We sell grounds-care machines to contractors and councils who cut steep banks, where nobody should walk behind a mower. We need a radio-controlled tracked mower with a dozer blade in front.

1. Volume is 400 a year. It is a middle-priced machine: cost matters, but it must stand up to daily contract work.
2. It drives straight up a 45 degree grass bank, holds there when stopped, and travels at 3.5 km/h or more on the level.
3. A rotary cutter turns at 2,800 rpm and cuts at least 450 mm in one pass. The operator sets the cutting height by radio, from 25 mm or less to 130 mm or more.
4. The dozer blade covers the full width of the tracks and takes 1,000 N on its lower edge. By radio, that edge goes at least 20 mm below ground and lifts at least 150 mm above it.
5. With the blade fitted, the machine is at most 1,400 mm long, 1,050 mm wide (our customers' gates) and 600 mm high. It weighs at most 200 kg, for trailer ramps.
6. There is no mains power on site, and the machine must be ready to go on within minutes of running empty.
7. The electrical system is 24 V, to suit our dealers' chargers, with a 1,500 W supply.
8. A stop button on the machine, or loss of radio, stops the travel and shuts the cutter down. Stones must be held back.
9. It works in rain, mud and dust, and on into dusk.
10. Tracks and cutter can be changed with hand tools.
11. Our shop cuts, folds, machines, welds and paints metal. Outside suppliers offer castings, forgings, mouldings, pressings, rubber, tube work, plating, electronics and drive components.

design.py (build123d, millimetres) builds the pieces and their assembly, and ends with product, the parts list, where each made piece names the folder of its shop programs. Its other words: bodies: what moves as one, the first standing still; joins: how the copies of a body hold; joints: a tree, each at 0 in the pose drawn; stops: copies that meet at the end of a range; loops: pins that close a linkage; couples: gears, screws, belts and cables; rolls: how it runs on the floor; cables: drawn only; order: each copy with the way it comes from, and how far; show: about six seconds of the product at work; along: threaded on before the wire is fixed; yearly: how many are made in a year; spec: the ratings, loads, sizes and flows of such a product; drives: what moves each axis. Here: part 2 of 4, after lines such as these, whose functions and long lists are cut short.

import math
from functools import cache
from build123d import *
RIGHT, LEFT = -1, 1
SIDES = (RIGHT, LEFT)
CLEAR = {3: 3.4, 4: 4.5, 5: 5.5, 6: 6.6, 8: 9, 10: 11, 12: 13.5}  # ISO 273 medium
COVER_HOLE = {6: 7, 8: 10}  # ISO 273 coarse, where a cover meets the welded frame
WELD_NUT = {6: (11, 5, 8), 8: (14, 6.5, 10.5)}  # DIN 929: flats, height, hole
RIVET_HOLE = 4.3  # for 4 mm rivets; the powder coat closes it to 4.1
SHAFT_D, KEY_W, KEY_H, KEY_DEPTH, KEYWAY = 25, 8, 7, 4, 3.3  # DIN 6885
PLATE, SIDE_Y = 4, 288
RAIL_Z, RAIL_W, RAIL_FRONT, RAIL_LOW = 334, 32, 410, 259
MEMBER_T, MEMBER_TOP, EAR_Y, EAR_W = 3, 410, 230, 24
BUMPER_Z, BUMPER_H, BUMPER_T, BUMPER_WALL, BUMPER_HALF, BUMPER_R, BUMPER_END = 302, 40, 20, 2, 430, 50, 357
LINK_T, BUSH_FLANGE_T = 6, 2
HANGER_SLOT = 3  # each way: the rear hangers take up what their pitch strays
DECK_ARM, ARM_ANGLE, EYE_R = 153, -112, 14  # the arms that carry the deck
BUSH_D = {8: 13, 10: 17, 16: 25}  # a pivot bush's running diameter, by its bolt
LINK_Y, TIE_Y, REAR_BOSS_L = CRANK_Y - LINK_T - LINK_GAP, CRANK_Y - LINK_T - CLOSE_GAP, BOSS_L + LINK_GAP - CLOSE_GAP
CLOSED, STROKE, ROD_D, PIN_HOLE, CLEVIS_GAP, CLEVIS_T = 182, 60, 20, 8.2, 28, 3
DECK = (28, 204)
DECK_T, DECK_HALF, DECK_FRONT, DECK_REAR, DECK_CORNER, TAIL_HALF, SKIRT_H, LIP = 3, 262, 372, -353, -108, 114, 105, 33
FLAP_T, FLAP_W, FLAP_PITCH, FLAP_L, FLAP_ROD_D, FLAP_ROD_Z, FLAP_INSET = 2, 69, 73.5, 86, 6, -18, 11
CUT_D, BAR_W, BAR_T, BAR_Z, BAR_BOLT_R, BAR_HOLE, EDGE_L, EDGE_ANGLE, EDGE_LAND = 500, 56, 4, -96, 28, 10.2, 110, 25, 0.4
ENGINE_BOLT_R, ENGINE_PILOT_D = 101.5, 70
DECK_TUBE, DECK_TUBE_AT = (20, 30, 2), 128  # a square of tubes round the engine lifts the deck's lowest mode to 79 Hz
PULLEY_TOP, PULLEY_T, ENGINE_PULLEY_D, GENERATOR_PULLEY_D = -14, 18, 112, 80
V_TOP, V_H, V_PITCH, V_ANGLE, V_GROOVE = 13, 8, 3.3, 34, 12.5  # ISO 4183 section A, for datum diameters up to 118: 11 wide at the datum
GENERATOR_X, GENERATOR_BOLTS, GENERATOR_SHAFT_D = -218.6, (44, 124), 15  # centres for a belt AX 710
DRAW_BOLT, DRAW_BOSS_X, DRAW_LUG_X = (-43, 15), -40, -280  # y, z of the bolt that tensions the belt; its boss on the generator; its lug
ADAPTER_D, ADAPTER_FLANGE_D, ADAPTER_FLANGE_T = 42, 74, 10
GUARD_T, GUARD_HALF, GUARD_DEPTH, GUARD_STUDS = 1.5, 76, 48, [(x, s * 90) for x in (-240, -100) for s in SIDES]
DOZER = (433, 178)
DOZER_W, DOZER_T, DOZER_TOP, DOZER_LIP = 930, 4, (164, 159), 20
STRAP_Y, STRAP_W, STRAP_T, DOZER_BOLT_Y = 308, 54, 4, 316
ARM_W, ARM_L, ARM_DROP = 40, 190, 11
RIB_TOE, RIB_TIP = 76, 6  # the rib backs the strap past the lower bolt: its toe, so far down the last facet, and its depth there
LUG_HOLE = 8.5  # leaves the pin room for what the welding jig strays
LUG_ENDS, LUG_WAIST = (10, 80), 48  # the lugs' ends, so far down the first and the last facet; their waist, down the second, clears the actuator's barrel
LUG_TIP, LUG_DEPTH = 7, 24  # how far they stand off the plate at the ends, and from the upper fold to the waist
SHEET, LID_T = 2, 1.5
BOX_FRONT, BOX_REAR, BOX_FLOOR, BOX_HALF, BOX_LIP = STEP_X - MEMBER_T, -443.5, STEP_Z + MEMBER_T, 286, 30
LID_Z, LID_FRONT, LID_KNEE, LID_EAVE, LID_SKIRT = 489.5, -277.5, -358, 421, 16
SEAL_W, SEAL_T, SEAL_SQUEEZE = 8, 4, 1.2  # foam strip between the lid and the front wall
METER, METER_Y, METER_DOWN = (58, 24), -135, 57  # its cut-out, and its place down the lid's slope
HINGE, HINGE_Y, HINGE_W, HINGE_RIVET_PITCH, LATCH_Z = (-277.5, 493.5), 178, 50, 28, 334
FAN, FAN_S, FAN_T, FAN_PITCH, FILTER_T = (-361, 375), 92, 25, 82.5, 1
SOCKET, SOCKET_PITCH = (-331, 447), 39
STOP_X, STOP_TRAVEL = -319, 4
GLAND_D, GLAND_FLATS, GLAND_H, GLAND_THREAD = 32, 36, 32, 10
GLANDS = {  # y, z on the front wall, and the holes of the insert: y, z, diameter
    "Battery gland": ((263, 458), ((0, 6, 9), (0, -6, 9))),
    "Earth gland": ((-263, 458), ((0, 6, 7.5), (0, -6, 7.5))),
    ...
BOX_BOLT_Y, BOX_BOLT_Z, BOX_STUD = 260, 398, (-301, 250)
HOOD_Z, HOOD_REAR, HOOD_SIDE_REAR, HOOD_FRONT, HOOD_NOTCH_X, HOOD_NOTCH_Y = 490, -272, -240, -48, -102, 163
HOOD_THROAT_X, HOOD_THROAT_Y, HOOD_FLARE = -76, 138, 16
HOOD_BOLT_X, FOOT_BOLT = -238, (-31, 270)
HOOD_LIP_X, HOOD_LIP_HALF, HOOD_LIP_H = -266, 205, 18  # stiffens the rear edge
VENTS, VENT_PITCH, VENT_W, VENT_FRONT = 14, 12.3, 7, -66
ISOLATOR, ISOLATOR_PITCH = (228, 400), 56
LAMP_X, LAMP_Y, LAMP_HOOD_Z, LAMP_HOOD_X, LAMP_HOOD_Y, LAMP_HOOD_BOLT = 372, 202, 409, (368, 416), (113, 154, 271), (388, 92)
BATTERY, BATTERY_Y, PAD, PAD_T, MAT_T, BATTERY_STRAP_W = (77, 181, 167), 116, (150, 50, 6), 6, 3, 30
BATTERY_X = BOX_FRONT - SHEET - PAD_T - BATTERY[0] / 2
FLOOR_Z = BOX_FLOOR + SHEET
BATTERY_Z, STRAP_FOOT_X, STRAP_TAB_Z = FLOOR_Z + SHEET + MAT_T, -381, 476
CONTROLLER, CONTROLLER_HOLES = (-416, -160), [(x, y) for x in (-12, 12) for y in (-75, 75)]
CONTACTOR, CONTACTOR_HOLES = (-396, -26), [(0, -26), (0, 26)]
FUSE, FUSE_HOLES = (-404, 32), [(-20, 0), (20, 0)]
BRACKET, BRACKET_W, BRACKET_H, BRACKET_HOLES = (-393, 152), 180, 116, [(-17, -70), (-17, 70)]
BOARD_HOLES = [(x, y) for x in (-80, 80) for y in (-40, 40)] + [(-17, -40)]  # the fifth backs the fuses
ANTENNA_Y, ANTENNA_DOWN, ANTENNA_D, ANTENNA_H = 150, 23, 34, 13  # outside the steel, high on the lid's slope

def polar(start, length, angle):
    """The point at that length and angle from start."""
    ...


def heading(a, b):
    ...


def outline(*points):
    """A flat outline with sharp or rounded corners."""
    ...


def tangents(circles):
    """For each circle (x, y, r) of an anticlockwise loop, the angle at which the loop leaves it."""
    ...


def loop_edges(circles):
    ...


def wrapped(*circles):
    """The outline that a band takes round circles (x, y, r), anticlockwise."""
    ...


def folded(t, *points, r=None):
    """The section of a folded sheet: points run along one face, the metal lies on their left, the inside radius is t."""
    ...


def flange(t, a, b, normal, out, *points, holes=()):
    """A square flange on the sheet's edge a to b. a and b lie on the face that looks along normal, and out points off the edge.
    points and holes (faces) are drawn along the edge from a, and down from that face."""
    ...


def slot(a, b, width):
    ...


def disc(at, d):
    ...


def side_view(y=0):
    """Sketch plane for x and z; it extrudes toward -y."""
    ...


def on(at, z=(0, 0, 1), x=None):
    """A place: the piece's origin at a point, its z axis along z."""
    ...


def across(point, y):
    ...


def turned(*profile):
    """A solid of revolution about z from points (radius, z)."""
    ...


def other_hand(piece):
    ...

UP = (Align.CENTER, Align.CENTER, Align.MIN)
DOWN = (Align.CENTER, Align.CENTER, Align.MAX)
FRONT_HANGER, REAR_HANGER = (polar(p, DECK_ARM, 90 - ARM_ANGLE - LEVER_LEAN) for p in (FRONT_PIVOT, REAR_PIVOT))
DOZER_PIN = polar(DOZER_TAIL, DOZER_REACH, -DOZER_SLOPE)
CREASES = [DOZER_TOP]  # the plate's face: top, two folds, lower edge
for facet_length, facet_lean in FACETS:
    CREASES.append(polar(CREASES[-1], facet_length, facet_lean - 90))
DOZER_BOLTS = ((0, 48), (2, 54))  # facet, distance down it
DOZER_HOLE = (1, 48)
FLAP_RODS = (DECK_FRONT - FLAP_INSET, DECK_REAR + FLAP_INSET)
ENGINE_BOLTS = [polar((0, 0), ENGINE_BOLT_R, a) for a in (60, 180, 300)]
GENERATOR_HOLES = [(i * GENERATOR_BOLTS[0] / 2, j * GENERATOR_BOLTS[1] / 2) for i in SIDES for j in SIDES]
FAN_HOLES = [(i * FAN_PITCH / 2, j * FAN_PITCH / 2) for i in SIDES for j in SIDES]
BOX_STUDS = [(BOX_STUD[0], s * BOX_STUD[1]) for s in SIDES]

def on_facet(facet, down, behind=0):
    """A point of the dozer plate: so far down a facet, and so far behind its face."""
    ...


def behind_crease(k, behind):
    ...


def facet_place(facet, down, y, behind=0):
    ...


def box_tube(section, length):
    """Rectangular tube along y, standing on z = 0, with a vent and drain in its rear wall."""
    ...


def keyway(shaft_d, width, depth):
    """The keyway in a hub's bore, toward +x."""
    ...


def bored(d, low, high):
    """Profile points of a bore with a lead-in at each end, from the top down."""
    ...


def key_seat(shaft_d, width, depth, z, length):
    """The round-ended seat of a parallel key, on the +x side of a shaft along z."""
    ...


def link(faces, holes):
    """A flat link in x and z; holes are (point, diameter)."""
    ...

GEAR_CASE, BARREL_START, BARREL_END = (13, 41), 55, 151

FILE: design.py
@cache
def make_actuator_rod():
    """The origin is the rod's eye."""
    with BuildPart() as rod:
        with BuildSketch(Plane.YZ.offset(GEAR_CASE[1] - CLOSED)):
            Circle(ROD_D / 2)
        extrude(amount=CLOSED - GEAR_CASE[1] + 10)
        chamfer(rod.edges().group_by(Axis.X)[-1], 1.5)
        with BuildSketch(side_view()):
            Circle(PIN_HOLE / 2)
        extrude(amount=ROD_D, both=True, mode=Mode.SUBTRACT)
    return rod.part


# ---------------------------------------------------------------- Deck

TAIL_START = DECK_CORNER - (DECK_HALF - TAIL_HALF)
SKIRT_LINE = [(DECK_FRONT, DECK_HALF), (DECK_CORNER, DECK_HALF), (TAIL_START, TAIL_HALF), (DECK_REAR, TAIL_HALF)]
TENSION_SLOT = (-17, 19)  # the generator's slots: out to take up the belt, as ISO 155 asks, and in to lay it on


@cache
def make_deck_top():
    """Top plate with a lip at each end; its rear corners are cut away to pass the track motors."""
    front, rear = (DECK_FRONT + 3, 0), (DECK_REAR - 3, 0)
    with BuildPart() as top:
        with BuildSketch(side_view()):
            add(folded(DECK_T, polar(front, LIP, -45), front, rear, polar(rear, LIP, 225)))
        extrude(amount=DECK_HALF + 2, both=True)
        with BuildSketch():
            edge = [(DECK_FRONT + 40, DECK_HALF + 2), (DECK_CORNER - 1, DECK_HALF + 2, 8), (TAIL_START - 1, TAIL_HALF + 2, 3), (DECK_REAR - 40, TAIL_HALF + 2)]
            add(outline(*edge, *[(p[0], -p[1], *p[2:]) for p in edge[::-1]]))
            Circle(ENGINE_PILOT_D / 2 + 0.2, mode=Mode.SUBTRACT)
            for at in ENGINE_BOLTS:
                add(disc(at, CLEAR[8]), mode=Mode.SUBTRACT)
            for at in GUARD_STUDS:
                add(disc(at, 6), mode=Mode.SUBTRACT)
            for pitch, y, width in [(0, 0, 32), *[(GENERATOR_BOLTS[0], s * GENERATOR_BOLTS[1] / 2, CLEAR[8]) for s in SIDES]]:
                add(slot((GENERATOR_X - pitch / 2 + TENSION_SLOT[0], y), (GENERATOR_X + pitch / 2 + TENSION_SLOT[1], y), width), mode=Mode.SUBTRACT)
        extrude(amount=-40, mode=Mode.INTERSECT)
    return top.part


@cache
def make_left_skirt():
    with BuildPart() as skirt:
        with BuildSketch(Plane.XY.offset(-DECK_T)):
            add(folded(DECK_T, *SKIRT_LINE))
        extrude(amount=-SKIRT_H)
        with BuildSketch(side_view(DECK_HALF)):  # closes the end of the front lip
            drop = LIP * math.sqrt(0.5)
            add(outline((DECK_FRONT, -DECK_T - 0.5), (DECK_FRONT, -DECK_T - drop), (DECK_FRONT + drop - 0.5, -DECK_T - drop)))
        extrude(amount=DECK_T)
        with Locations(*[on((x, y, FLAP_ROD_Z), (0, 1, 0)) for x, y in zip(FLAP_RODS, (DECK_HALF, TAIL_HALF))]):
            Hole((FLAP_ROD_D + 0.4) / 2, DECK_T)
    return skirt.part


@cache
def make_right_skirt():
    return other_hand(make_left_skirt())


def hanger(height, foot, play=0):
    """Lug on the deck; the origin is its pin."""
    with BuildPart() as lug:
        with BuildSketch(side_view()):
            add(wrapped((0, 0, EYE_R + play), (foot[0], -height - 2, 1), (foot[1], -height - 2, 1)))
            with Locations((0, -height)):
                Rectangle(400, 10, align=(Align.CENTER, Align.MAX), mode=Mode.SUBTRACT)
            add(slot((-play, 0), (play, 0), BUSH_D[8] + 0.2) if play else disc((0, 0), BUSH_D[8]), mode=Mode.SUBTRACT)
        extrude(amount=LINK_T / 2, both=True)
    return lug.part


@cache
def make_front_hanger():
    return hanger(FRONT_HANGER[1] - DECK[1], (-35, 35))


@cache
def make_rear_hanger():
    return hanger(REAR_HANGER[1] - DECK[1], (38, 108), HANGER_SLOT)


DECK_BEAM_L, DECK_TIE_L = 2 * LINK_Y - LINK_T, 2 * DECK_TUBE_AT - DECK_TUBE[0]


@cache
def make_deck_beam():
    """Crosses the deck from hanger to hanger, ahead of the engine and behind it."""
    return box_tube(DECK_TUBE, DECK_BEAM_L)


@cache
def make_deck_tie():
    """Joins the two beams on each side of the engine."""
    return box_tube(DECK_TUBE, DECK_TIE_L)


@cache
def make_draw_lug():
    """The bolt that draws the generator back bears on it; the origin is its hole."""
    with BuildPart() as lug:
        with BuildSketch():
            add(outline((-12, -DRAW_BOLT[1]), (12, -DRAW_BOLT[1]), (12, 12, 8), (-12, 12, 8)))
            Circle(COVER_HOLE[8] / 2, mode=Mode.SUBTRACT)
        extrude(amount=LINK_T)
    return lug.part


CURL_R, CURL_ANGLE = FLAP_ROD_D / 2 + 0.3, 285


@cache
def make_flap():
    """Steel flap that swings on its curled edge; the origin is the rod."""
    radii = (CURL_R, CURL_R + FLAP_T)
    with BuildPart() as flap:
        with BuildSketch(side_view()):
            with BuildLine():
                for r in radii:
                    CenterArc((0, 0), r, 0, CURL_ANGLE)
                Line(*(polar((0, 0), r, CURL_ANGLE) for r in radii))
                Polyline((radii[0], 0), (radii[0], -FLAP_L), (radii[1], -FLAP_L), (radii[1], 0))
            make_face()
        extrude(amount=FLAP_PITCH / 2 - 0.2, both=True)
        with BuildSketch(Plane.YZ):
            for s in SIDES:
                add(outline((s * FLAP_PITCH / 2, -8), (s * FLAP_W / 2, -12), (s * FLAP_W / 2, -FLAP_L), (s * FLAP_PITCH / 2, -FLAP_L)))
        extrude(amount=10, mode=Mode.SUBTRACT)
    return flap.part


ROD_OVER, ROD_THREAD = 9, 12


def flap_rod(half):
    with BuildPart() as rod:
        Cylinder(FLAP_ROD_D / 2, 2 * (half + ROD_OVER))
    return rod.part


@cache
def make_front_flap_rod():
    return flap_rod(DECK_HALF)


@cache
def make_rear_flap_rod():
    return flap_rod(TAIL_HALF)


WING_ANGLE, WING_H, WING_L = 30, 26, 62


@cache
def make_cutter_bar():
    """Turns clockwise seen from above: a ground edge leads at each tip, an upturned wing trails. z = 0 is the underside."""
    half, tip, root = BAR_W / 2, CUT_D / 2 - 2, BAR_W / 2 - 14
    with BuildPart() as end:
        with BuildSketch():
            add(outline((0, -half), (tip, -half), (tip, root - 2), (tip - WING_L - 6, root - 2, 10), (tip - WING_L - 45, half, 20), (0, half)))
        extrude(amount=BAR_T)
        with BuildSketch(Plane.YZ.offset(tip - WING_L)):
            add(folded(BAR_T, (0, 0), (root + 2, 0), polar((root + 2, 0), WING_H, WING_ANGLE), r=2 * BAR_T))
        extrude(amount=WING_L - 2)
        with BuildSketch(Plane.YZ.offset(tip - EDGE_L)):
            add(outline((-half, EDGE_LAND), polar((-half, EDGE_LAND), 12, EDGE_ANGLE), (-half, 8)))
        extrude(amount=EDGE_L, mode=Mode.SUBTRACT)
    with BuildPart() as bar:
        with PolarLocations(0, 2):
            add(end.part)
        Hole(BAR_HOLE / 2)
        with GridLocations(2 * BAR_BOLT_R, 0, 2, 1):
            Hole(CLEAR[8] / 2)
    return bar.part


ADAPTER_L = PULLEY_TOP - PULLEY_T - BAR_Z


@cache
def make_cutter_adapter():
    """z = 0 is the face that the cutter bar is bolted to."""
    r, rim = ADAPTER_D / 2, ADAPTER_FLANGE_D / 2
    with BuildPart() as adapter:
        add(turned((rim - 0.5, 0), (rim, 0.5), (rim, ADAPTER_FLANGE_T - 0.5), (rim - 0.5, ADAPTER_FLANGE_T), (r + 2, ADAPTER_FLANGE_T), (r, ADAPTER_FLANGE_T + 2),
                   (r, ADAPTER_L - 1), (r - 1, ADAPTER_L), *bored(SHAFT_D, 0, ADAPTER_L)))
        with BuildSketch():
            add(keyway(SHAFT_D, KEY_W, KEYWAY))
        extrude(amount=ADAPTER_L, mode=Mode.SUBTRACT)
        with BuildSketch():
            with GridLocations(0, 2 * BAR_BOLT_R, 1, 2):
                Circle(8 / 2)
        extrude(amount=ADAPTER_FLANGE_T, mode=Mode.SUBTRACT)
    return adapter.part


V_SLOPE = math.tan(math.radians(V_ANGLE / 2))
GENERATOR_KEY = (5, 3, 2.3, 16)  # width, depth in the shaft, depth in the hub, length


def pulley(pitch_d, bore, key_w, key_depth):
    """V-pulley, centred on its groove."""
    r, half, low = pitch_d / 2 + V_PITCH, PULLEY_T / 2, V_TOP / 2 - V_GROOVE * V_SLOPE
    with BuildPart() as wheel:
        add(turned((r, -half), (r, -V_TOP / 2), (r - V_GROOVE, -low), (r - V_GROOVE, low), (r, V_TOP / 2), (r, half), *bored(bore, -half, half)))
        with BuildSketch():
            add(keyway(bore, key_w, key_depth))
        extrude(amount=half, both=True, mode=Mode.SUBTRACT)
    return wheel.part


@cache
def make_engine_pulley():
    return pulley(ENGINE_PULLEY_D, SHAFT_D, KEY_W, KEYWAY)


@cache
def make_generator_pulley():
    return pulley(GENERATOR_PULLEY_D, GENERATOR_SHAFT_D, GENERATOR_KEY[0], GENERATOR_KEY[2])


@cache
def make_v_belt():
    """Drawn all round with the section that it takes in the grooves."""
    circles = [(0, 0, ENGINE_PULLEY_D / 2), (GENERATOR_X, 0, GENERATOR_PULLEY_D / 2)]
    angle, low = tangents(circles)[-1], V_TOP / 2 - V_H * V_SLOPE
    start = Plane((*polar((0, 0), circles[0][2], angle), 0), (*polar((0, 0), 1, angle), 0), (*polar((0, 0), 1, angle - 90), 0))
    with BuildPart() as belt:
        with BuildSketch(start):
            add(outline((V_PITCH, -V_TOP / 2), (V_PITCH, V_TOP / 2), (V_PITCH - V_H, low), (V_PITCH - V_H, -low)))
        sweep(path=Wire(loop_edges(circles)))
    return belt.part


@cache
def make_belt_guard():
    """Closed tray that shields the belt from below and at both ends; z = 0 is the deck's underside."""
    t, gap, brim = GUARD_T, 0.5, GUARD_STUDS[1][1] + 9
    half, rear, front, high = GUARD_HALF - 2 * t, GENERATOR_X - 62, 65, GUARD_DEPTH - gap
    floor, length = lambda x, y: (x, y, -GUARD_DEPTH), front - rear
    brim_l, heel, clear, wing = length - 35, GUARD_DEPTH - 2 * t, 2 * t + 1, t - gap  # the brims end short of the engine's front bolts
    with BuildPart() as guard:
        with BuildSketch(Plane.XY.offset(-GUARD_DEPTH)):
            add(outline((rear, -half), (front, -half), (front, half), (rear, half)))
            Circle(ADAPTER_D / 2 + 2, mode=Mode.SUBTRACT)
        extrude(amount=t)
        for s in SIDES:
            add(flange(t, floor(rear, s * half), floor(front, s * half), (0, 0, -1), (0, s, 0), (0, clear), (-2 * t, clear), (-2 * t, heel), (brim_l, heel), (brim_l, heel - 2),
                       (brim_l + 2, heel - 2), (brim_l + 2, high), (length + 2 * t, high), (length + 2 * t, clear), (length, clear)))
            start, wall, wide = rear - 2 * t, s * (GUARD_HALF - t), brim - GUARD_HALF + t
            add(flange(t, (start, wall, -2 * t), (rear + brim_l, wall, -2 * t), (0, -s, 0), (0, 0, 1), (0, wide, 3), (brim_l + 2 * t, wide, 3),
                       holes=[disc((x - start, abs(y - wall)), CLEAR[6]) for x, y in GUARD_STUDS if s * y > 0]))
        for x, way in ((rear, -1), (front, 1)):
            add(flange(t, floor(x, -half), floor(x, half), (0, 0, -1), (way, 0, 0), (0, clear), (-wing, clear), (-wing, high), (2 * half + wing, high), (2 * half + wing, clear), (2 * half, clear)))
    return guard.part


# The engine's origin is the middle of its mounting face.
BLOCK_TOP, SHROUD_TOP, RECOIL_TOP, CRANK_END, CRANK_KEY = 140, 218, 260, BAR_Z + 2, (-42, 50)
STARTER, DIPSTICK, FILLER, HEAD_Y = (16, -140), (-44, -122), (-93, 103), 25
SHROUD_REAR, SHROUD_RIGHT, SHROUD_LEFT = -102, -102, 112
NOSE_X, NOSE_HALF, NOSE_Z, CROWN_X = 226, 76, 187, 92  # the top falls to the nose in one arc
CHEVRON_X, CHEVRON_PITCH, CHEVRON_HALF, CHEVRON_SWEEP, RIDGE_H, RIDGE_W = 144, 24, 32, 36, 2.5, 8
RECOIL_BASE_R, RECOIL_TOP_R, RECOIL_RIBS, RECOIL_WINDOWS = 90, 70, 6, (4, 5)  # windows across and up each panel
ROPE_MOUTH, ROPE_WAY, GRIP_ROLL, GRIP_L, STEM_L = (-68, -49, 27), 205, 38, 76, 34  # on the recoil cover; the handle points back, under the hood
NECK_D, NECK_TOP, CAP_LEAN = 20, 177, 28
TAG, TAG_TIE, TAG_TIE_Z, TAG_DROOP = (100, 80, 0.6), (20, 6), 163, 20  # the tie's place from the tag's front and top edges


@cache
def make_engine_block():
    with BuildPart() as block:
        add(turned((0, 40), (15.1, 40), (15.1, -8), (ENGINE_PILOT_D / 2 - 1, -8), (ENGINE_PILOT_D / 2, -7), (ENGINE_PILOT_D / 2, 0), (114, 0), (114, 30, 6), (96, 36, 6),
                   (96, BLOCK_TOP - 12), (99, BLOCK_TOP - 8), (99, BLOCK_TOP), (0, BLOCK_TOP)))
        with Locations((150, HEAD_Y, 82)):  # cylinder, its fins and the head
            Box(150, 72, 72)
            with GridLocations(11, 0, 9, 1):
                Box(4, 100, 100)
        with Locations((213, HEAD_Y, 82)):
            Box(30, 92, 92)
        with Locations((195, 95, 98)):  # carburettor, its bowl and the fuel cut-off solenoid
            Box(44, 60, 44)
            with Locations((0, 10, -22)):
                Cylinder(19, 28, align=DOWN)
                Cylinder(10, 56, align=DOWN)
        with Locations(on((205, -55, 90), (0, 1, 0))):  # exhaust stub
            Cylinder(14, 40, align=UP)
        with Locations((-135, 25, BLOCK_TOP)):  # tank bracket
            Box(80, 110, 5, align=DOWN)
        with BuildSketch(Plane.XY.offset(BLOCK_TOP - 10)):  # starter bracket and filler boss
            add(wrapped((0, -90, 30), (*STARTER, 29)))
        extrude(amount=10)
        with BuildSketch(Plane.XY.offset(34)):
            add(wrapped((-27, -80, 18), (*DIPSTICK, 14)))
        extrude(amount=26)
        with BuildSketch():
            with Locations(*ENGINE_BOLTS):
                Circle(8 / 2)
        extrude(amount=24, mode=Mode.SUBTRACT)
    return block.part


@cache
def make_crankshaft():
    r = SHAFT_D / 2
    with BuildPart() as shaft:
        add(turned((0, CRANK_END + 28), (5, CRANK_END + 28), (5, CRANK_END), (r - 1, CRANK_END), (r, CRANK_END + 1), (r, PULLEY_TOP), (15, PULLEY_TOP), (15, 39.8), (0, 39.8)))
        add(key_seat(SHAFT_D, KEY_W, KEY_DEPTH, *CRANK_KEY), mode=Mode.SUBTRACT)
    return shaft.part


def shroud_crown(rise=0):
    """The shroud's top from the side, raised by so much."""
    with BuildSketch() as crown:
        with BuildLine():
            top, nose = (CROWN_X, SHROUD_TOP + rise), (NOSE_X, NOSE_Z + rise)
            Polyline(top, (SHROUD_REAR, top[1]), (SHROUD_REAR, BLOCK_TOP), (NOSE_X, BLOCK_TOP), nose)
            TangentArc(top, nose, tangent=(1, 0))
        make_face()
    return crown.sketch


@cache
def make_engine_shroud():
    """Fan housing with upright sides, that runs out in a falling nose over the cylinder."""
    with BuildPart() as ridges:
        with BuildSketch(Plane.XY.offset(NOSE_Z - 10)):
            for x in (CHEVRON_X + k * CHEVRON_PITCH for k in range(3)):
                add(outline((x - CHEVRON_SWEEP, -CHEVRON_HALF, 0.5), (x + RIDGE_W, 0, 6), (x - CHEVRON_SWEEP, CHEVRON_HALF, 0.5), (x - RIDGE_W, 0, 6)))
            add(folded(RIDGE_W, (NOSE_X - 11, -40), (NOSE_X - 11, 50), (CROWN_X + 20, 72)))
        extrude(amount=SHROUD_TOP - NOSE_Z + 20)
        with BuildSketch(side_view()):
            add(shroud_crown(RIDGE_H))
        extrude(amount=SHROUD_LEFT, both=True, mode=Mode.INTERSECT)
    with BuildPart() as shroud:
        with BuildSketch(Plane.XY.offset(BLOCK_TOP)):
            add(outline((SHROUD_REAR, SHROUD_RIGHT, 36), (CROWN_X, SHROUD_RIGHT, 300), (NOSE_X, -NOSE_HALF, 20), (NOSE_X, NOSE_HALF, 20), (30, SHROUD_LEFT, 200), (SHROUD_REAR, SHROUD_LEFT, 96)))
        extrude(amount=SHROUD_TOP - BLOCK_TOP)
        with BuildSketch(side_view()):
            add(shroud_crown())
        extrude(amount=SHROUD_LEFT, both=True, mode=Mode.INTERSECT)
        walls = [face for face in shroud.faces() if abs(face.normal_at().Z) < 0.01]
        fillet([edge for face in walls for edge in face.edges() if edge.bounding_box().min.Z > BLOCK_TOP + 1], 6)
        add(ridges.part)
        with Locations((STARTER[0], SHROUD_RIGHT + 8, BLOCK_TOP)):  # bulge over the starter's pinion
            add(turned((0, 0), (26, 0), (26, 30, 8), (6, 50), (0, 50)))
        with BuildSketch(Plane.XY.offset(SHROUD_TOP)):  # gills
            with Locations((CROWN_X - 10, SHROUD_RIGHT + 20)), GridLocations(11, 0, 3, 1):
                SlotOverall(20, 4, rotation=60)
        extrude(amount=-4, mode=Mode.SUBTRACT)
    return shroud.part


ON_ROPE = on(ROPE_MOUTH, (*polar((0, 0), 1, ROPE_WAY), 0), (*polar((0, 0), 1, ROPE_WAY + 90), 0))


@cache
def make_recoil_cover():
    """Pressed cone over the rope drum: five gridded panels between six ribs, and the rope guide in the sixth."""
    base, top, high, step = RECOIL_BASE_R, RECOIL_TOP_R, RECOIL_TOP - SHROUD_TOP, 360 / RECOIL_RIBS
    (columns, rows), column_pitch, window, drum = RECOIL_WINDOWS, 11, 9, 60
    with BuildPart() as windows:
        with BuildSketch(Plane.XZ):
            with Locations((drum + 1, high / 2)), GridLocations(0, 6.8, 1, rows):
                Rectangle(base - drum, 5.2, align=(Align.MIN, Align.CENTER))
        revolve(axis=Axis.Z, revolution_arc=window)
    with BuildSketch() as louvres:  # one sector of the top
        with Locations((top / 2, 22)), GridLocations(0, 8.5, 1, 5):
            Rectangle(top, 5)
        add(outline((4, 2), (top + 4, 2), polar((4, 2), top + 12, step / 2), polar((4, 2), top, step)), mode=Mode.INTERSECT)
        Circle(top - 7, mode=Mode.INTERSECT)
        Circle(31, mode=Mode.SUBTRACT)
    with BuildPart() as cover:
        add(turned((0, 0), (drum, 0), (drum, high - 7), (20, high - 7), (20, high - 2), (top - 1.5, high - 2), (base - 2, 0), (base + 4, 0), (base + 4, 2), (base - 1, 2), (top, high, 4), (0, high)))
        panels = [step * (k + 0.5) for k in range(RECOIL_RIBS) if k != ROPE_WAY // step]
        add([Rot(0, 0, middle + column_pitch * (k - (columns - 1) / 2) - window / 2) * windows.part for middle in panels for k in range(columns)], mode=Mode.SUBTRACT)
        with BuildSketch(Plane.XY.offset(high)):
            with PolarLocations(0, RECOIL_RIBS):
                add(louvres.sketch)
        extrude(amount=-2, mode=Mode.SUBTRACT)
        with Locations((0, 0, high)):
            Cylinder(27, 1, align=UP)
        with PolarLocations(base, RECOIL_RIBS):  # a foot under an arch in each rib
            Cylinder(7, 20, align=UP, mode=Mode.SUBTRACT)
            Cylinder(9, 2, align=UP)
        with Locations(ON_ROPE):  # rope guide
            add(turned((0, -26), (13, -26), (13, -8), (9, 0, 2), (0, 0)))
    return cover.part


@cache
def make_recoil_nut():
    with BuildPart() as nut:
        add(turned((0, 0), (6.5, 0), (6.5, 1), (3, 2.5), (3, 8, 1), (0, 8)))
        add(hexagon(HEXAGON[6][0], 6))
    return nut.part


@cache
def make_starter_handle():
    """T grip on a flared stem; the rope draws it against the guide."""
    with BuildPart() as handle:
        with BuildSketch(side_view()):
            half = [(7, 0), (9, STEM_L - 4, 12), (GRIP_L / 2, STEM_L + 1, 4), (GRIP_L / 2, STEM_L + 12, 5)]
            add(outline(*half, (0, STEM_L + 15, 150), *[(-p[0], *p[1:]) for p in half[::-1]]))
        extrude(amount=8, both=True)
        fillet([edge for face in handle.faces().filter_by(Axis.Y) for edge in face.edges() if edge.center().Z > 1], 3.5)
    return handle.part


def pod(x, y, z, corner, edge):
    """A moulded or pressed box between limits, with round corners and a round top edge."""
    with BuildPart() as box:
        with BuildSketch(Plane.XY.offset(z[0])):
            with Locations((sum(x) / 2, sum(y) / 2)):
                RectangleRounded(x[1] - x[0], y[1] - y[0], corner)
        extrude(amount=z[1] - z[0])
        fillet(box.edges().group_by(Axis.Z)[-1], edge)
    return box.part


@cache
def make_fuel_tank():
    """The filler stands ahead of the hood's edge at every cutting height."""
    top, neck, cap_r = 214, 34, 27
    with BuildPart() as tank:
        add(pod((-190, -114), (-85, 140), (BLOCK_TOP, top), 24, 14))
        with BuildSketch(Plane.XY.offset(BLOCK_TOP)):
            add(slot(FILLER, (-140, FILLER[1]), 50))
        extrude(amount=top - BLOCK_TOP)
        with Locations((*FILLER, top)):
            add(turned((0, 0), (19, 0), (19, neck), (cap_r, neck), (cap_r, neck + 14, 3), (0, neck + 14)))
            with Locations((0, 0, neck)), PolarLocations(cap_r + 1.5, 14):  # grip
                Cylinder(3, 14, align=UP, mode=Mode.SUBTRACT)
    return tank.part


@cache
def make_air_cleaner():
    """Its lid is arched like the shroud beside it, and is held by a wing nut."""
    (rear, front), (inner, outer), low, eave, crown = (66, 228), (106, 172), 120, 198, 218
    middle = ((rear + front) / 2, (inner + outer) / 2)
    with BuildPart() as cleaner:
        with BuildSketch(Plane.XY.offset(low)):
            with Locations(middle):
                RectangleRounded(front - rear, outer - inner, 26)
        extrude(amount=crown - low + 5)
        with BuildSketch(side_view(outer)):
            with BuildLine():
                Polyline((rear, crown - 6), (rear, low), (front, low), (front, eave))
                ThreePointArc((front, eave), (middle[0], crown), (rear, crown - 6))
            make_face()
        extrude(amount=outer - inner, mode=Mode.INTERSECT)
        fillet(cleaner.faces().sort_by(Axis.Z)[-1].edges(), 10)
        with Locations((*middle, crown - 3)):
            Cylinder(9, 8, align=UP)
            Box(32, 6, 14, align=UP)
    return cleaner.part


@cache
def make_silencer():
    """It blows forward and a little down, under the apron and out over the deck's front lip."""
    outlet, dip = (226, -110, 60), 17
    with BuildPart() as silencer:
        add(pod((116, 232), (-152, -55), (44, 138), 16, 14))
        with Locations((232, -103, 102)), GridLocations(0, 12, 1, 5):  # louvres of the heat shield
            Box(6, 5, 40, mode=Mode.SUBTRACT)
        with Locations(on(outlet, across(polar((0, 0), 1, -dip), 0))):
            Cylinder(11, 36, align=UP)
            Cylinder(9.5, 36, align=UP, mode=Mode.SUBTRACT)
    return silencer.part


@cache
def make_rocker_cover():
    with BuildPart() as cover:
        with BuildSketch(Plane.YZ.offset(228)):
            with Locations((HEAD_Y, 82)):
                RectangleRounded(88, 88, 12)
        extrude(amount=3)
        with BuildSketch(Plane.YZ.offset(231)):
            with Locations((HEAD_Y, 82)):
                RectangleRounded(68, 74, 18)
        extrude(amount=16)
        fillet(cover.edges().group_by(Axis.X)[-1], 6)
        with BuildSketch(Plane.YZ.offset(247)):  # pressed ribs
            with Locations((HEAD_Y, 82)), GridLocations(38, 0, 2, 1):
                SlotOverall(50, 6, rotation=90)
        extrude(amount=1.5)
        with Locations(on((231, HEAD_Y, 82), (1, 0, 0))), GridLocations(72, 72, 2, 2):
            Cylinder(4.5, 5, align=UP)
    return cover.part


@cache
def make_starter_motor():
    with BuildPart() as starter:
        with Locations((*STARTER, BLOCK_TOP - 10)):
            Cylinder(27, 84, align=DOWN)
        fillet(starter.edges().group_by(Axis.Z)[0], 5)
        with Locations(on((*STARTER, 100), (0, -1, 0))):  # terminal stud
            Cylinder(4, 38, align=UP)
    return starter.part


@cache
def make_dipstick():
    """Filler tube with a fluted cap that leans outward."""
    r, foot = NECK_D / 2, 60
    with BuildPart() as stick:
        with Locations((*DIPSTICK, foot)):
            Cylinder(r, NECK_TOP - foot, align=UP)
        with Locations(Pos(*DIPSTICK, NECK_TOP) * Rot(CAP_LEAN, 0, 0)):
            add(turned((0, -6), (r - 4, -6), (r + 5, 3), (r + 5, 6), (18, 6), (18, 16, 2), (0, 16)))
            with Locations((0, 0, 6)), PolarLocations(19, 10):
                Cylinder(3, 10, align=UP, mode=Mode.SUBTRACT)
    return stick.part


@cache
def make_oil_tag():
    """The engine comes with this warning tag tied round its filler tube."""
    (length, high, thick), r = TAG, NECK_D / 2
    with BuildPart() as tag:
        with BuildSketch(side_view(-r - 2)):
            with Locations(Rot(0, 0, -TAG_DROOP) * Pos(TAG_TIE[0] - length / 2, TAG_TIE[1] - high / 2)):
                RectangleRounded(length, high, 4)
        extrude(amount=thick)
        with BuildSketch():  # the tie and its head
            Circle(r + 1.2)
            with Locations((0, -r - 2)):
                Rectangle(5, 4)
            Circle(r, mode=Mode.SUBTRACT)
        extrude(amount=1.8, both=True)
    return tag.part


GENERATOR_H, GENERATOR_FOOT_T, DRAW_TAP_L = 100, 12, 32


@cache
def make_generator():
    with BuildPart() as generator:
        with BuildSketch():
            RectangleRounded(GENERATOR_BOLTS[0] + 24, GENERATOR_BOLTS[1] + 22, 10)
            with Locations(*GENERATOR_HOLES):
                Circle(CLEAR[8] / 2, mode=Mode.SUBTRACT)
        extrude(amount=GENERATOR_FOOT_T)
        with Locations(*GENERATOR_HOLES):  # room for the bolts' square necks
            Cylinder(12 / 2, 3, align=UP, mode=Mode.SUBTRACT)
        with BuildSketch():
            Circle(53)
            with PolarLocations(53, 24):
                Rectangle(8, 5, mode=Mode.SUBTRACT)
        extrude(amount=GENERATOR_H - 10)
        Cylinder(44, GENERATOR_H, align=UP)
        with Locations((DRAW_BOSS_X, DRAW_BOLT[0])):  # tensioning boss
            Box(22, 14, DRAW_BOLT[1] + 8, align=(Align.MIN, Align.CENTER, Align.MIN))
        with Locations(on((DRAW_BOSS_X, *DRAW_BOLT), (-1, 0, 0))):
            Hole(8 / 2, DRAW_TAP_L)
        Cylinder(10.1, 40, align=UP, mode=Mode.SUBTRACT)
    return generator.part


@cache
def make_generator_shaft():
    r, seat = GENERATOR_SHAFT_D / 2, PULLEY_TOP - PULLEY_T
    with BuildPart() as shaft:
        add(turned((0, seat - 14), (5, seat - 14), (6, seat - 13), (6, seat + 0.5), (r, seat + 0.5), (r, PULLEY_TOP), (10, PULLEY_TOP), (10, 39.8), (0, 39.8)))
        add(key_seat(GENERATOR_SHAFT_D, GENERATOR_KEY[0], GENERATOR_KEY[1], PULLEY_TOP - PULLEY_T / 2 + 0.5, GENERATOR_KEY[3]), mode=Mode.SUBTRACT)
    return shaft.part


# ---------------------------------------------------------------- Dozer

@cache
def make_dozer_plate():
    with BuildPart() as plate:
        with BuildSketch(side_view()):
            add(folded(DOZER_T, *CREASES[::-1], on_facet(0, 0, DOZER_LIP)))
        extrude(amount=DOZER_W / 2, both=True)
        for (facet, down), d in [*[(bolt, CLEAR[10]) for bolt in DOZER_BOLTS], (DOZER_HOLE, 7)]:
            with Locations(*[facet_place(facet, down, s * DOZER_BOLT_Y) for s in SIDES]):
                Hole(d / 2, DOZER_T)
    return plate.part


def dozer_back(behind, top, low):
    """Points along the back of the plate, from low on the last facet up to top on the first."""
    return [on_facet(2, low, behind), behind_crease(2, behind), behind_crease(1, behind), on_facet(0, top, behind)]


@cache
def make_right_dozer_strap():
    """Lies on the plate's back, with the rib welded along one edge; its holes are off centre toward -y."""
    with BuildPart() as strap:
        with BuildSketch(side_view()):
            add(folded(STRAP_T, *dozer_back(DOZER_T, 24, 80), r=2 * DOZER_T))
        extrude(amount=STRAP_W / 2, both=True)
        with Locations(*[facet_place(*bolt, STRAP_Y - DOZER_BOLT_Y, DOZER_T) for bolt in DOZER_BOLTS]):
            Hole(CLEAR[10] / 2, STRAP_T)
    return strap.part


@cache
def make_left_dozer_strap():
    return other_hand(make_right_dozer_strap())


@cache
def make_dozer_rib():
    behind = DOZER_T + STRAP_T
    low, second, first, top = dozer_back(behind, 30, RIB_TOE)
    tip = on_facet(2, RIB_TOE, behind + RIB_TIP)
    face = outline(low, (*second, 12), (*first, 12), top, on_facet(0, 30, behind + 12), (*on_facet(1, 48, behind + 22), 20), (126, -32, 3), (146, -69, 3), tip)
    return link([face], [])


@cache
def make_push_arm():
    return link([outline((-18, -ARM_W / 2, 17), (ARM_L, -ARM_W / 2), (ARM_L, ARM_W / 2), (-18, ARM_W / 2, 17))], [((0, 0), BUSH_D[10])])


@cache
def make_dozer_lug():
    """One of two cheeks that take the actuator's rod and rib the plate's back across both folds."""
    pin = (DOZER_PIN[0] - DOZER[0], DOZER_PIN[1] - DOZER[1])
    low, second, first, top = dozer_back(DOZER_T, *LUG_ENDS)
    low_tip, *_, top_tip = dozer_back(DOZER_T + LUG_TIP, *LUG_ENDS)
    knee, waist = behind_crease(1, DOZER_T + LUG_DEPTH), on_facet(1, LUG_WAIST, DOZER_T + LUG_DEPTH)
    face = outline(low, (*second, 8), (*first, 8), top, top_tip, (*knee, 20), (*waist, 20), (pin[0] - 19, pin[1] - 12, 13), low_tip)
    return link([face], [(pin, LUG_HOLE)])


# ---------------------------------------------------------------- Rear box, hood and lamps

HINGE_RIVETS = [s * HINGE_Y + k * HINGE_RIVET_PITCH / 2 for s in SIDES for k in SIDES]
HINGE_RIVET_Z, HINGE_RIVET_X = 471, -301

FLOOR_SCREWS = [(at[0] + x, at[1] + y) for at, holes in ((CONTROLLER, CONTROLLER_HOLES), (CONTACTOR, CONTACTOR_HOLES), (FUSE, FUSE_HOLES)) for x, y in holes]
FLOOR_STUDS = [(STRAP_FOOT_X, s * BATTERY_Y) for s in SIDES] + [(BRACKET[0] + x, BRACKET[1] + y) for x, y in BRACKET_HOLES]


def fan_grille(centre):
    """Three rings of three arc slots; one spoke points straight up."""
    with BuildSketch() as grille:
        for outer, inner in ((39.5, 35), (30, 25), (19, 9)):
            Circle(outer)
            Circle(inner, mode=Mode.SUBTRACT)
        with PolarLocations(22, 3, start_angle=90):
            Rectangle(44, 7, mode=Mode.SUBTRACT)
        fillet([corner for line in grille.edges().filter_by(GeomType.LINE) for corner in line.vertices()], 2)
    return [Pos(*centre) * face for face in grille.faces()]


@cache
def make_rear_box():
    """Tray with a front wall, a low rear lip and two vented ends."""
    x0, x1, half, gap = BOX_REAR + 2 * SHEET, BOX_FRONT - 2 * SHEET, BOX_HALF - 2 * SHEET, 0.5
    high, clear = LID_Z - LID_T - gap - BOX_FLOOR, 2 * SHEET + 1
    floor = lambda x, y: (x, y, BOX_FLOOR)
    with BuildPart() as box:
        with BuildSketch(Plane.XY.offset(BOX_FLOOR)):
            add(outline((x0, -half), (x1, -half), (x1, half), (x0, half)))
            for places, d in ((FLOOR_SCREWS, CLEAR[5]), (FLOOR_STUDS, 6), (BOX_STUDS, COVER_HOLE[8])):
                with Locations(*places):
                    Circle(d / 2, mode=Mode.SUBTRACT)
        extrude(amount=SHEET)
        for s in SIDES:
            end = lambda x, z: (x - x0, z - BOX_FLOOR)
            holes = [*fan_grille(end(*FAN)), *[disc(end(FAN[0] + x, FAN[1] + z), RIVET_HOLE) for x, z in FAN_HOLES]]
            if s == LEFT:
                holes += [disc(end(*SOCKET), 22), *[disc(end(SOCKET[0] + k * SOCKET_PITCH / 2, SOCKET[1]), RIVET_HOLE) for k in SIDES]]
            rear, front = BOX_REAR + gap - x0, BOX_FRONT - x0
            add(flange(SHEET, floor(x0, s * half), floor(x1, s * half), (0, 0, -1), (0, s, 0), (0, clear), (rear, clear), (rear, LID_EAVE - 1.5 - BOX_FLOOR),
                       (LID_KNEE + 0.5 - x0, high), (front, high), (front, clear), (x1 - x0, clear), holes=holes))
        wall = lambda y, z: (y + half, z - BOX_FLOOR)
        holes = [disc(wall(*at), GLAND_D + 0.4) for at, _ in GLANDS.values()] + [disc(wall(y, HINGE_RIVET_Z), RIVET_HOLE) for y in HINGE_RIVETS]
        holes += [disc(wall(s * y, z), d) for s in SIDES for y, z, d in ((BOX_BOLT_Y, BOX_BOLT_Z, CLEAR[8]), (BATTERY_Y, STRAP_TAB_Z, WELD_NUT[6][2]))]
        wing, high = SHEET - gap, LID_Z - LID_T - SEAL_T + SEAL_SQUEEZE - BOX_FLOOR
        add(flange(SHEET, floor(x1, -half), floor(x1, half), (0, 0, -1), (1, 0, 0),
                   (0, clear), (-wing, clear), (-wing, high), (2 * half + wing, high), (2 * half + wing, clear), (2 * half, clear), holes=holes))
        notches = [(half + BRACKET[1] + y + u, v) for y in sorted({-x for x, _ in BOARD_HOLES})  # let a driver reach the board's lower screws
                   for u, v in ((-8, BOX_LIP), (-6, BOX_LIP - 9), (6, BOX_LIP - 9), (8, BOX_LIP))]
        add(flange(SHEET, floor(x0, -half), floor(x0, half), (0, 0, -1), (-1, 0, 0), (0, BOX_LIP), *notches, (2 * half, BOX_LIP)))
    return box.part


LID_SLOPE = heading((LID_KNEE, LID_Z), (BOX_REAR - LID_T, LID_EAVE))


def on_slope(down, y):
    """A place on the outside of the lid's slope; its x axis is the product's y."""
    return on(across(polar((LID_KNEE, LID_Z), down, LID_SLOPE), y), across(polar((0, 0), 1, LID_SLOPE - 90), 0), (0, 1, 0))


@cache
def make_box_lid():
    """Top, slope and back in one sheet, with mitred skirts over the box's ends; its front edge drips clear of the wall."""
    back, half = BOX_REAR - LID_T, SIDE_Y - 2 * LID_T
    line = [(LID_FRONT, LID_Z), (LID_KNEE, LID_Z), (back, LID_EAVE), (back, BOX_FLOOR)]
    ways = [heading(a, b) % 360 for a, b in zip(line, line[1:])]
    mitres = [0, *(math.tan(math.radians(b - a) / 2) for a, b in zip(ways, ways[1:])), 0]
    with BuildPart() as lid:
        with BuildSketch(side_view()):
            add(folded(LID_T, *line))
        extrude(amount=half, both=True)
        for k, way in enumerate(ways):
            backs = [2 * LID_T * m + 0.5 * bool(m) for m in mitres[k:k + 2]]
            a, b, cut = polar(line[k], backs[0], way), polar(line[k + 1], -backs[1], way), LID_SKIRT - 2 * LID_T
            for s in SIDES:
                add(flange(LID_T, across(a, s * half), across(b, s * half), across(polar((0, 0), 1, way - 90), 0), (0, s, 0),
                           (cut * mitres[k], LID_SKIRT), (math.dist(a, b) - cut * mitres[k + 1], LID_SKIRT)))
        with Locations(*[(BOX_FRONT - 0.5, s * HINGE_Y, LID_Z) for s in SIDES]):  # notches for the hinges
            Box(10, HINGE_W + 2, LID_T, align=(Align.MIN, Align.CENTER, Align.MAX), mode=Mode.SUBTRACT)
        with Locations(on_slope(METER_DOWN, METER_Y)):
            Box(*METER, LID_T, align=DOWN, mode=Mode.SUBTRACT)
        with Locations(*[on_slope(ANTENNA_DOWN, s * ANTENNA_Y) for s in SIDES]):
            Hole(CLEAR[6] / 2, LID_T)
        with Locations((STOP_X, 0, LID_Z)):
            Hole(22.3 / 2, LID_T)  # IEC 60947-5-1, 22 mm
        with Locations(*[(HINGE_RIVET_X, y, LID_Z) for y in HINGE_RIVETS]):
            Hole(RIVET_HOLE / 2, LID_T)
        with Locations(on((back, 0, LATCH_Z), (-1, 0, 0))):
            Hole(16.3 / 2, LID_T)
    return lid.part


@cache
def make_lid_seal():
    """Drawn at its free thickness: the front wall's edge presses into it."""
    with BuildPart() as seal:
        Box(SEAL_W, 2 * (BOX_HALF - SHEET - 0.5), SEAL_T, align=(Align.MAX, Align.CENTER, Align.MAX))
    return seal.part


@cache
def make_hood():
    """Covers the track motors: slotted sides, and a front face with a foot on each side of the engine."""
    half, edge, low = SIDE_Y - 2 * SHEET, HOOD_FRONT - 2 * SHEET, HOOD_Z - RAIL_Z
    inner, foot_in, foot_out = HOOD_NOTCH_Y, SIDE_Y - RAIL_W + 1, half - 1
    with BuildPart() as hood:
        with BuildSketch(Plane.XY.offset(HOOD_Z)):
            side = [(HOOD_NOTCH_X, HOOD_THROAT_Y, 16), (HOOD_THROAT_X, HOOD_THROAT_Y, 10), (HOOD_THROAT_X + HOOD_FLARE, inner, 10), (edge, inner),
                    (edge, half), (HOOD_SIDE_REAR, half), (HOOD_SIDE_REAR, half - 3), (HOOD_REAR, half - 3, 20),
                    (HOOD_REAR, HOOD_LIP_HALF + 3), (HOOD_LIP_X, HOOD_LIP_HALF + 3)]
            add(outline(*side, *[(p[0], -p[1], *p[2:]) for p in side[::-1]]))
            with Locations(*[(HOOD_BOLT_X, s * EAR_Y) for s in SIDES]):
                Circle(COVER_HOLE[6] / 2, mode=Mode.SUBTRACT)
        extrude(amount=-SHEET)
        add(flange(SHEET, (HOOD_LIP_X, -HOOD_LIP_HALF, HOOD_Z), (HOOD_LIP_X, HOOD_LIP_HALF, HOOD_Z), (0, 0, 1), (-1, 0, 0), (0, HOOD_LIP_H, 4), (2 * HOOD_LIP_HALF, HOOD_LIP_H, 4)))
        length, first = edge - HOOD_SIDE_REAR, VENT_FRONT - HOOD_SIDE_REAR
        vents = [slot((first - k * VENT_PITCH, v0), (first - k * VENT_PITCH, v1), VENT_W) for count, v0, v1 in ((VENTS, 17.5, 70.5), (VENTS - 2, 92, 144)) for k in range(count)]
        for s in SIDES:
            add(flange(SHEET, (HOOD_SIDE_REAR, s * half, HOOD_Z), (edge, s * half, HOOD_Z), (0, 0, 1), (0, s, 0),
                       (0, 80, 4), (29, 80, 8), (29, low - 1), (length + 2 * SHEET, low - 1), (length + 2 * SHEET, 5), (length, 5), holes=vents))
            holes = []
            if s == LEFT:
                at = (ISOLATOR[0] - inner, HOOD_Z - ISOLATOR[1])
                holes = [disc(at, 24.5), *[disc((at[0] + k * ISOLATOR_PITCH / 2, at[1]), CLEAR[5]) for k in SIDES]]
            wide, heel = half - inner, low - 2 * SHEET
            add(flange(SHEET, (edge, s * inner, HOOD_Z), (edge, s * half, HOOD_Z), (0, 0, 1), (1, 0, 0), (0, low - 12, 12), (foot_in - inner, low - 12, 2), (foot_in - inner, heel),
                       (foot_out - inner, heel), (foot_out - inner, low - 12), (wide + 1.5, low - 12), (wide + 1.5, 5), (wide, 5), holes=holes))
            toe, back = FOOT_BOLT[0] + 10 - HOOD_FRONT + SHEET, HOOD_FRONT - SHEET
            add(flange(SHEET, (back, s * foot_in, RAIL_Z + 2 * SHEET), (back, s * foot_out, RAIL_Z + 2 * SHEET), (-1, 0, 0), (0, 0, -1),
                       (0, toe, 5), (foot_out - foot_in, toe, 5), holes=[disc((FOOT_BOLT[1] - foot_in, FOOT_BOLT[0] - back), COVER_HOLE[6])]))
    return hood.part


@cache
def make_lamp_hood():
    """One strip rises over both lamps, with a slotted face in front of each that comes down on the bumper when it is leant on."""
    (rear, front), (foot, knee, end), under = LAMP_HOOD_X, LAMP_HOOD_Y, LAMP_HOOD_Z - SHEET
    edge, start, deep = front - 2 * SHEET, knee + 2, LAMP_HOOD_Z - BUMPER_Z - BUMPER_H / 2 - 0.6
    wide, lean = end - start, (knee - foot) / (under - RAIL_Z)
    with BuildPart() as hood:
        with BuildSketch(Plane.YZ.offset(rear)):
            add(folded(SHEET, (-end, under), (-knee, under), (-foot, RAIL_Z), (foot, RAIL_Z), (knee, under), (end, under)))
        extrude(amount=edge - rear)
        slots = [slot((16 - lean * v, v), (wide - 10 - lean * (v - 14), v), 6) for v in range(24, 65, 10)]
        for s in SIDES:
            add(flange(SHEET, (edge, s * start, LAMP_HOOD_Z), (edge, s * end, LAMP_HOOD_Z), (0, 0, 1), (1, 0, 0),
                       (0, 6), (-4 - lean * 4, 6), (-4 - lean * deep, deep), (wide - lean * (deep - 26), deep, 3), (wide, 26), holes=slots))
        with Locations(*[(LAMP_HOOD_BOLT[0], s * LAMP_HOOD_BOLT[1], RAIL_Z + SHEET) for s in SIDES]):
            Hole(COVER_HOLE[8] / 2, SHEET)
    return hood.part


@cache
def make_lamp_body():
    """Finned LED work lamp on a foot tapped M8; the origin is the foot's seat."""
    with BuildPart() as lamp:
        with BuildSketch(Plane.YZ.offset(-2)):
            with Locations((0, 33)):
                RectangleRounded(76, 52, 7)
        extrude(amount=20)
        with BuildSketch(side_view()):
            add(outline((-2, 10), (-2, 56), (-20, 53, 6), (-20, 13, 6)))
        extrude(amount=33, both=True)
        with Locations((-16, 0, 33)), GridLocations(0, 7, 1, 9):
            Box(14, 3.5, 52, mode=Mode.SUBTRACT)
        with BuildSketch(side_view()):  # yoke over the top
            add(outline((-10, 54), (-4, 54), (-4, 66, 2), (16, 66), (16, 70), (-10, 70, 5)))
        extrude(amount=24, both=True)
        Box(24, 44, 16, align=UP)
        Cylinder(8 / 2, 14, align=UP, mode=Mode.SUBTRACT)
    return lamp.part


@cache
def make_lamp_lens():
    with BuildPart() as lens:
        with BuildSketch(Plane.YZ.offset(18)):
            with Locations((0, 33)):
                RectangleRounded(70, 46, 5)
        extrude(amount=2)
        with Locations(on((20, 0, 33), (1, 0, 0))), GridLocations(16, 14, 4, 3):
            Cone(6, 3, 2, align=UP)
    return lens.part


def hinge_leaf(plate, holes, knuckles):
    """The origin is the hinge's axis, along y. knuckles are (from, to) along it."""
    with BuildPart() as leaf:
        with BuildSketch(side_view()):
            add(plate)
        extrude(amount=HINGE_W / 2, both=True)
        with BuildSketch(side_view()):
            Circle(4.7)
        extrude(amount=HINGE_W / 2, both=True, mode=Mode.SUBTRACT)
        for a, b in knuckles:
            with BuildSketch(side_view(b)):
                Circle(4)
                add(plate)
            extrude(amount=b - a)
        with Locations(*holes):
            Hole(RIVET_HOLE / 2, 3)
    return leaf.part


LID_OPEN = 110


@cache
def make_hinge_fixed_leaf():
    wall, low = BOX_FRONT - HINGE[0], HINGE_RIVET_Z - HINGE[1]
    holes = [on((wall + 2, k * HINGE_RIVET_PITCH / 2, low), (1, 0, 0)) for k in SIDES]
    with BuildPart() as leaf:
        add(hinge_leaf(outline((wall, low - 9), (wall + 2, low - 9), (wall + 2, 0), (wall, 0)), holes, [(-11.8, 11.8)]))
        with BuildSketch(side_view()):
            Circle(2)
        extrude(amount=HINGE_W / 2, both=True)
        with BuildSketch(side_view()):  # heel that stops the lid
            add(outline((0, 0), *[polar(polar((0, 0), 1.5, 270 - LID_OPEN), r, 180 - LID_OPEN) for r in (0, 7)], polar((0, 0), 7, 150 - LID_OPEN)))
        extrude(amount=11.8, both=True)
    return leaf.part


@cache
def make_hinge_lid_leaf():
    low, far = LID_Z - HINGE[1], HINGE_RIVET_X - HINGE[0]
    holes = [on((far, k * HINGE_RIVET_PITCH / 2, low + 2.5)) for k in SIDES]
    with BuildPart() as leaf:
        add(hinge_leaf(outline((far - 9, low), (0, low), (0, low + 2.5), (far - 9, low + 2.5)), holes, [(-HINGE_W / 2, -12), (12, HINGE_W / 2)]))
        with BuildSketch(side_view()):
            Circle(2.03)
        extrude(amount=HINGE_W / 2, both=True, mode=Mode.SUBTRACT)
    return leaf.part


@cache
def make_latch_body():
    """Body of the quarter-turn latch; z = 0 is the lid's outer face."""
    return turned((4.1, -4), (8, -4), (8, 0), (11, 0), (11, 2), (9, 4), (4.1, 4))


@cache
def make_latch_nut():
    with BuildPart() as nut:
        with BuildSketch():
            RegularPolygon(9.5, 6, major_radius=False)
            Circle(8, mode=Mode.SUBTRACT)
        extrude(amount=2.4)
    return nut.part


@cache
def make_latch_knob():
    with BuildPart() as knob:
        add(turned((0, -4.1), (4, -4.1), (4, 4.1), (8, 4.1), (8, 16), (17, 18), (17, 28, 3), (0, 28)))
        with Locations((0, 0, 23)), PolarLocations(19, 6):
            Cylinder(5, 14, mode=Mode.SUBTRACT)
    return knob.part


@cache
def make_latch_tongue():
    """Cranked to press behind the box's lip."""
    grip = LID_T + SHEET + 0.3  # with room for four coats of powder
    with BuildPart() as tongue:
        with BuildSketch(Plane.YZ):
            add(outline((6, -4.1), (-12, -4.1), (-13, -grip), (-26, -grip), (-26, -grip - 2.5), (6, -6.6)))
        extrude(amount=6, both=True)
        chamfer(tongue.edges().filter_by(Axis.Y).group_by(Axis.Z)[-1], 1.2)  # lead-in
    return tongue.part


# ---------------------------------------------------------------- Electrics

@cache
def make_fan():
    """92 x 25 axial fan; the air leaves past the struts, at z = 0."""
    with BuildPart() as fan:
        with BuildSketch(Plane.XY, Plane.XY.offset(FAN_T - 4)):
            RectangleRounded(FAN_S, FAN_S, 4)
            with Locations(*FAN_HOLES):
                Circle(4.3 / 2, mode=Mode.SUBTRACT)
        extrude(amount=4)
        Cylinder(FAN_S / 2 - 0.2, FAN_T, align=UP)
        Cylinder(FAN_S / 2 - 2, FAN_T, align=UP, mode=Mode.SUBTRACT)
        Cylinder(18, 24, align=UP)
        with PolarLocations(31, 4):
            Box(28, 4, 3, align=UP)
        with Locations((0, 0, 14)), PolarLocations(29.5, 7):
            Box(25, 24, 1.2, rotation=(40, 0, 0))
    return fan.part


@cache
def make_fan_filter():
    with BuildPart() as screen:
        with BuildSketch():
            Circle(FAN_S / 2 - 4)
            with GridLocations(0, 3, 1, 29):
                Rectangle(FAN_S, 2.2, mode=Mode.SUBTRACT)
            with GridLocations(21, 0, 3, 1):
                Rectangle(0.8, FAN_S - 4)
            with BuildSketch():
                RectangleRounded(FAN_S, FAN_S, 4)
                Circle(FAN_S / 2 - 5, mode=Mode.SUBTRACT)
                with Locations(*FAN_HOLES):
                    Circle(4.3 / 2, mode=Mode.SUBTRACT)
        extrude(amount=FILTER_T)
    return screen.part


@cache
def make_gland(name):
    """Body, dome nut and insert of a cable gland as one; z = 0 is the wall's outside."""
    r, dome = GLAND_D / 2, GLAND_FLATS / 2 - 1
    with BuildPart() as gland:
        add(turned((0, -GLAND_THREAD), (r, -GLAND_THREAD), (r, 0), (r - 0.5, 0), (r - 0.5, 12), (dome, 12), (dome, GLAND_H, 5), (0, GLAND_H)))
        with BuildSketch(Plane.XY, Plane.XY.offset(12)):
            RegularPolygon(GLAND_FLATS / 2, 6, major_radius=False, rotation=30)
        extrude(amount=8)
        with Locations((0, 0, 4)):
            Cylinder(r - 3, 4 + GLAND_THREAD, align=DOWN, mode=Mode.SUBTRACT)
        for y, z, d in GLANDS[name][1]:
            with Locations((y, z, GLAND_H)):
                Hole(d / 2)
    return gland.part


@cache
def make_charging_socket():
    with BuildPart() as socket:
        with BuildSketch():
            add(wrapped((0, 0, 14), (SOCKET_PITCH / 2, 0, 6)))
            add(wrapped((0, 0, 14), (-SOCKET_PITCH / 2, 0, 6)))
            with GridLocations(SOCKET_PITCH, 0, 2, 1):
                Circle(RIVET_HOLE / 2, mode=Mode.SUBTRACT)
        extrude(amount=2)
        with BuildSketch():  # cap
            RectangleRounded(28, 26, 6)
        extrude(amount=7)
        Cylinder(10.8, 22, align=DOWN)
    return socket.part


@cache
def make_stop_collar():
    """z = 0 is the lid's top; the yellow disc is part of the collar."""
    return turned((0, -13), (11, -13), (11, 0), (30, 0), (30, 1), (15, 1), (15, 11, 1), (9.1, 11), (9.1, 0), (0, 0))


@cache
def make_stop_head():
    return turned((0, STOP_TRAVEL), (9, STOP_TRAVEL), (9, 15), (18, 15), (20, 18), (20, 25, 4), (0, 27))


@cache
def make_stop_nut():
    with BuildPart() as nut:
        Cylinder(14.5, 6, align=UP)
        with PolarLocations(14.5, 12):
            Cylinder(1.4, 6, align=UP, mode=Mode.SUBTRACT)
        Hole(22 / 2)
    return nut.part


@cache
def make_stop_contacts():
    with BuildPart() as contacts:
        with Locations((0, 0, -13)):
            Box(29.5, 29.5, 6, align=DOWN)
            with GridLocations(10, 0, 2, 1):
                Box(9.7, 38, 34, align=DOWN)
    return contacts.part


KEY_TIP = 4


@cache
def make_isolator():
    """Battery isolator behind the hood's face; z = 0 is the panel's outside."""
    with BuildPart() as switch:
        with BuildSketch(Plane.XY.offset(-SHEET)):
            for s in SIDES:
                add(wrapped((0, 0, 22), (s * ISOLATOR_PITCH / 2, 0, 7)))
            with GridLocations(ISOLATOR_PITCH, 0, 2, 1):
                Circle(5 / 2, mode=Mode.SUBTRACT)
        extrude(amount=-10)
        add(turned((0, -38), (21, -38, 3), (21, -SHEET), (12, -SHEET), (12, 18), (0, 18)))
        with Locations((0, 0, -38)), GridLocations(22, 0, 2, 1):  # the studs, under their covers
            Cone(6.5, 9.5, 18, align=DOWN)
        with Locations((0, 0, KEY_TIP - 0.2)):  # bayonet for the key
            Cylinder(5.1, 15, align=UP, mode=Mode.SUBTRACT)
            Cylinder(8, 4.4, align=UP, mode=Mode.SUBTRACT)
            Box(3.4, 15.6, 15, align=UP, mode=Mode.SUBTRACT)
    return switch.part


@cache
def make_isolator_key():
    with BuildPart() as key:
        with BuildSketch(Plane.YZ):
            add(outline((-13, 18), (13, 18), (30, 24, 8), (62, 26, 8), (76, 38, 5), (72, 48, 4), (52, 36, 10), (-13, 32, 6)))
        extrude(amount=8, both=True)
        with Locations((0, 0, KEY_TIP)):
            Cylinder(5, 15, align=UP)
        with Locations(on((0, 0, KEY_TIP + 2.6), (1, 0, 0))):
            Cylinder(1.5, 15)
    return key.part


TERMINALS, POST_H = [(-18, s * (BATTERY[1] / 2 - 14)) for s in SIDES], 5


@cache
def make_battery():
    with BuildPart() as battery:
        with BuildSketch():
            RectangleRounded(BATTERY[0], BATTERY[1], 4)
        extrude(amount=BATTERY[2])
        with Locations(*[(x, y, BATTERY[2]) for x, y in TERMINALS]):
            Cylinder(6, POST_H, align=UP)
        with Locations(*[(x, y, BATTERY[2] + POST_H) for x, y in TERMINALS]):
            Hole(6 / 2, 12)
    return battery.part


FUSE_TAB_T = 2


@cache
def make_battery_fuse_box():
    """Hangs on the plus post by its busbar, against the battery's end; the origin is the post's top."""
    end = BATTERY[1] / 2 - TERMINALS[1][1]
    with BuildPart() as box:
        add(pod((-41, 23), (end, end + 21), (-64, -7), 4, 2))
        with BuildSketch(Plane.YZ):
            add(folded(FUSE_TAB_T, (end + 8, -9), (end + 8, FUSE_TAB_T), (-9, FUSE_TAB_T)))
        extrude(amount=10, both=True)
        with Locations((0, 0, FUSE_TAB_T)):
            Hole(CLEAR[6] / 2, FUSE_TAB_T)
    return box.part


@cache
def make_battery_tray():
    half = BATTERY[1] / 2 + 0.4
    with BuildPart() as tray:
        with BuildSketch(Plane.YZ):
            add(folded(SHEET, (-half - SHEET, 24), (-half - SHEET, 0), (half + SHEET, 0), (half + SHEET, 24)))
        extrude(amount=30, both=True)
        with GridLocations(0, 120, 1, 2):  # plug welds
            Hole(8 / 2)
    return tray.part


@cache
def make_battery_pad():
    with BuildPart() as pad:
        with BuildSketch():
            RectangleRounded(*PAD)
        extrude(amount=PAD_T)
    return pad.part


@cache
def make_battery_mat():
    """Lies under a battery, and takes up what the strap's height strays."""
    with BuildPart() as mat:
        with BuildSketch():
            RectangleRounded(*PAD)
        extrude(amount=MAT_T)
    return mat.part


@cache
def make_battery_strap():
    wall, rear, top = BOX_FRONT - SHEET, BATTERY_X - BATTERY[0] / 2, BATTERY_Z + BATTERY[2]
    with BuildPart() as strap:
        with BuildSketch(side_view()):
            add(folded(SHEET, (STRAP_FOOT_X - 9, FLOOR_Z), (rear - SHEET, FLOOR_Z), (rear - SHEET, top), (wall, top), (wall, STRAP_TAB_Z + 7)))
        extrude(amount=BATTERY_STRAP_W / 2, both=True)
        with Locations(on((STRAP_FOOT_X, 0, FLOOR_Z + SHEET)), on((wall, 0, STRAP_TAB_Z), (1, 0, 0))):
            Hole(CLEAR[6] / 2, SHEET)
    return strap.part


def tapped_base(holes):
    with BuildPart() as taps:
        with Locations(*holes):
            Cylinder(5 / 2, 12, align=UP)
    return taps.part
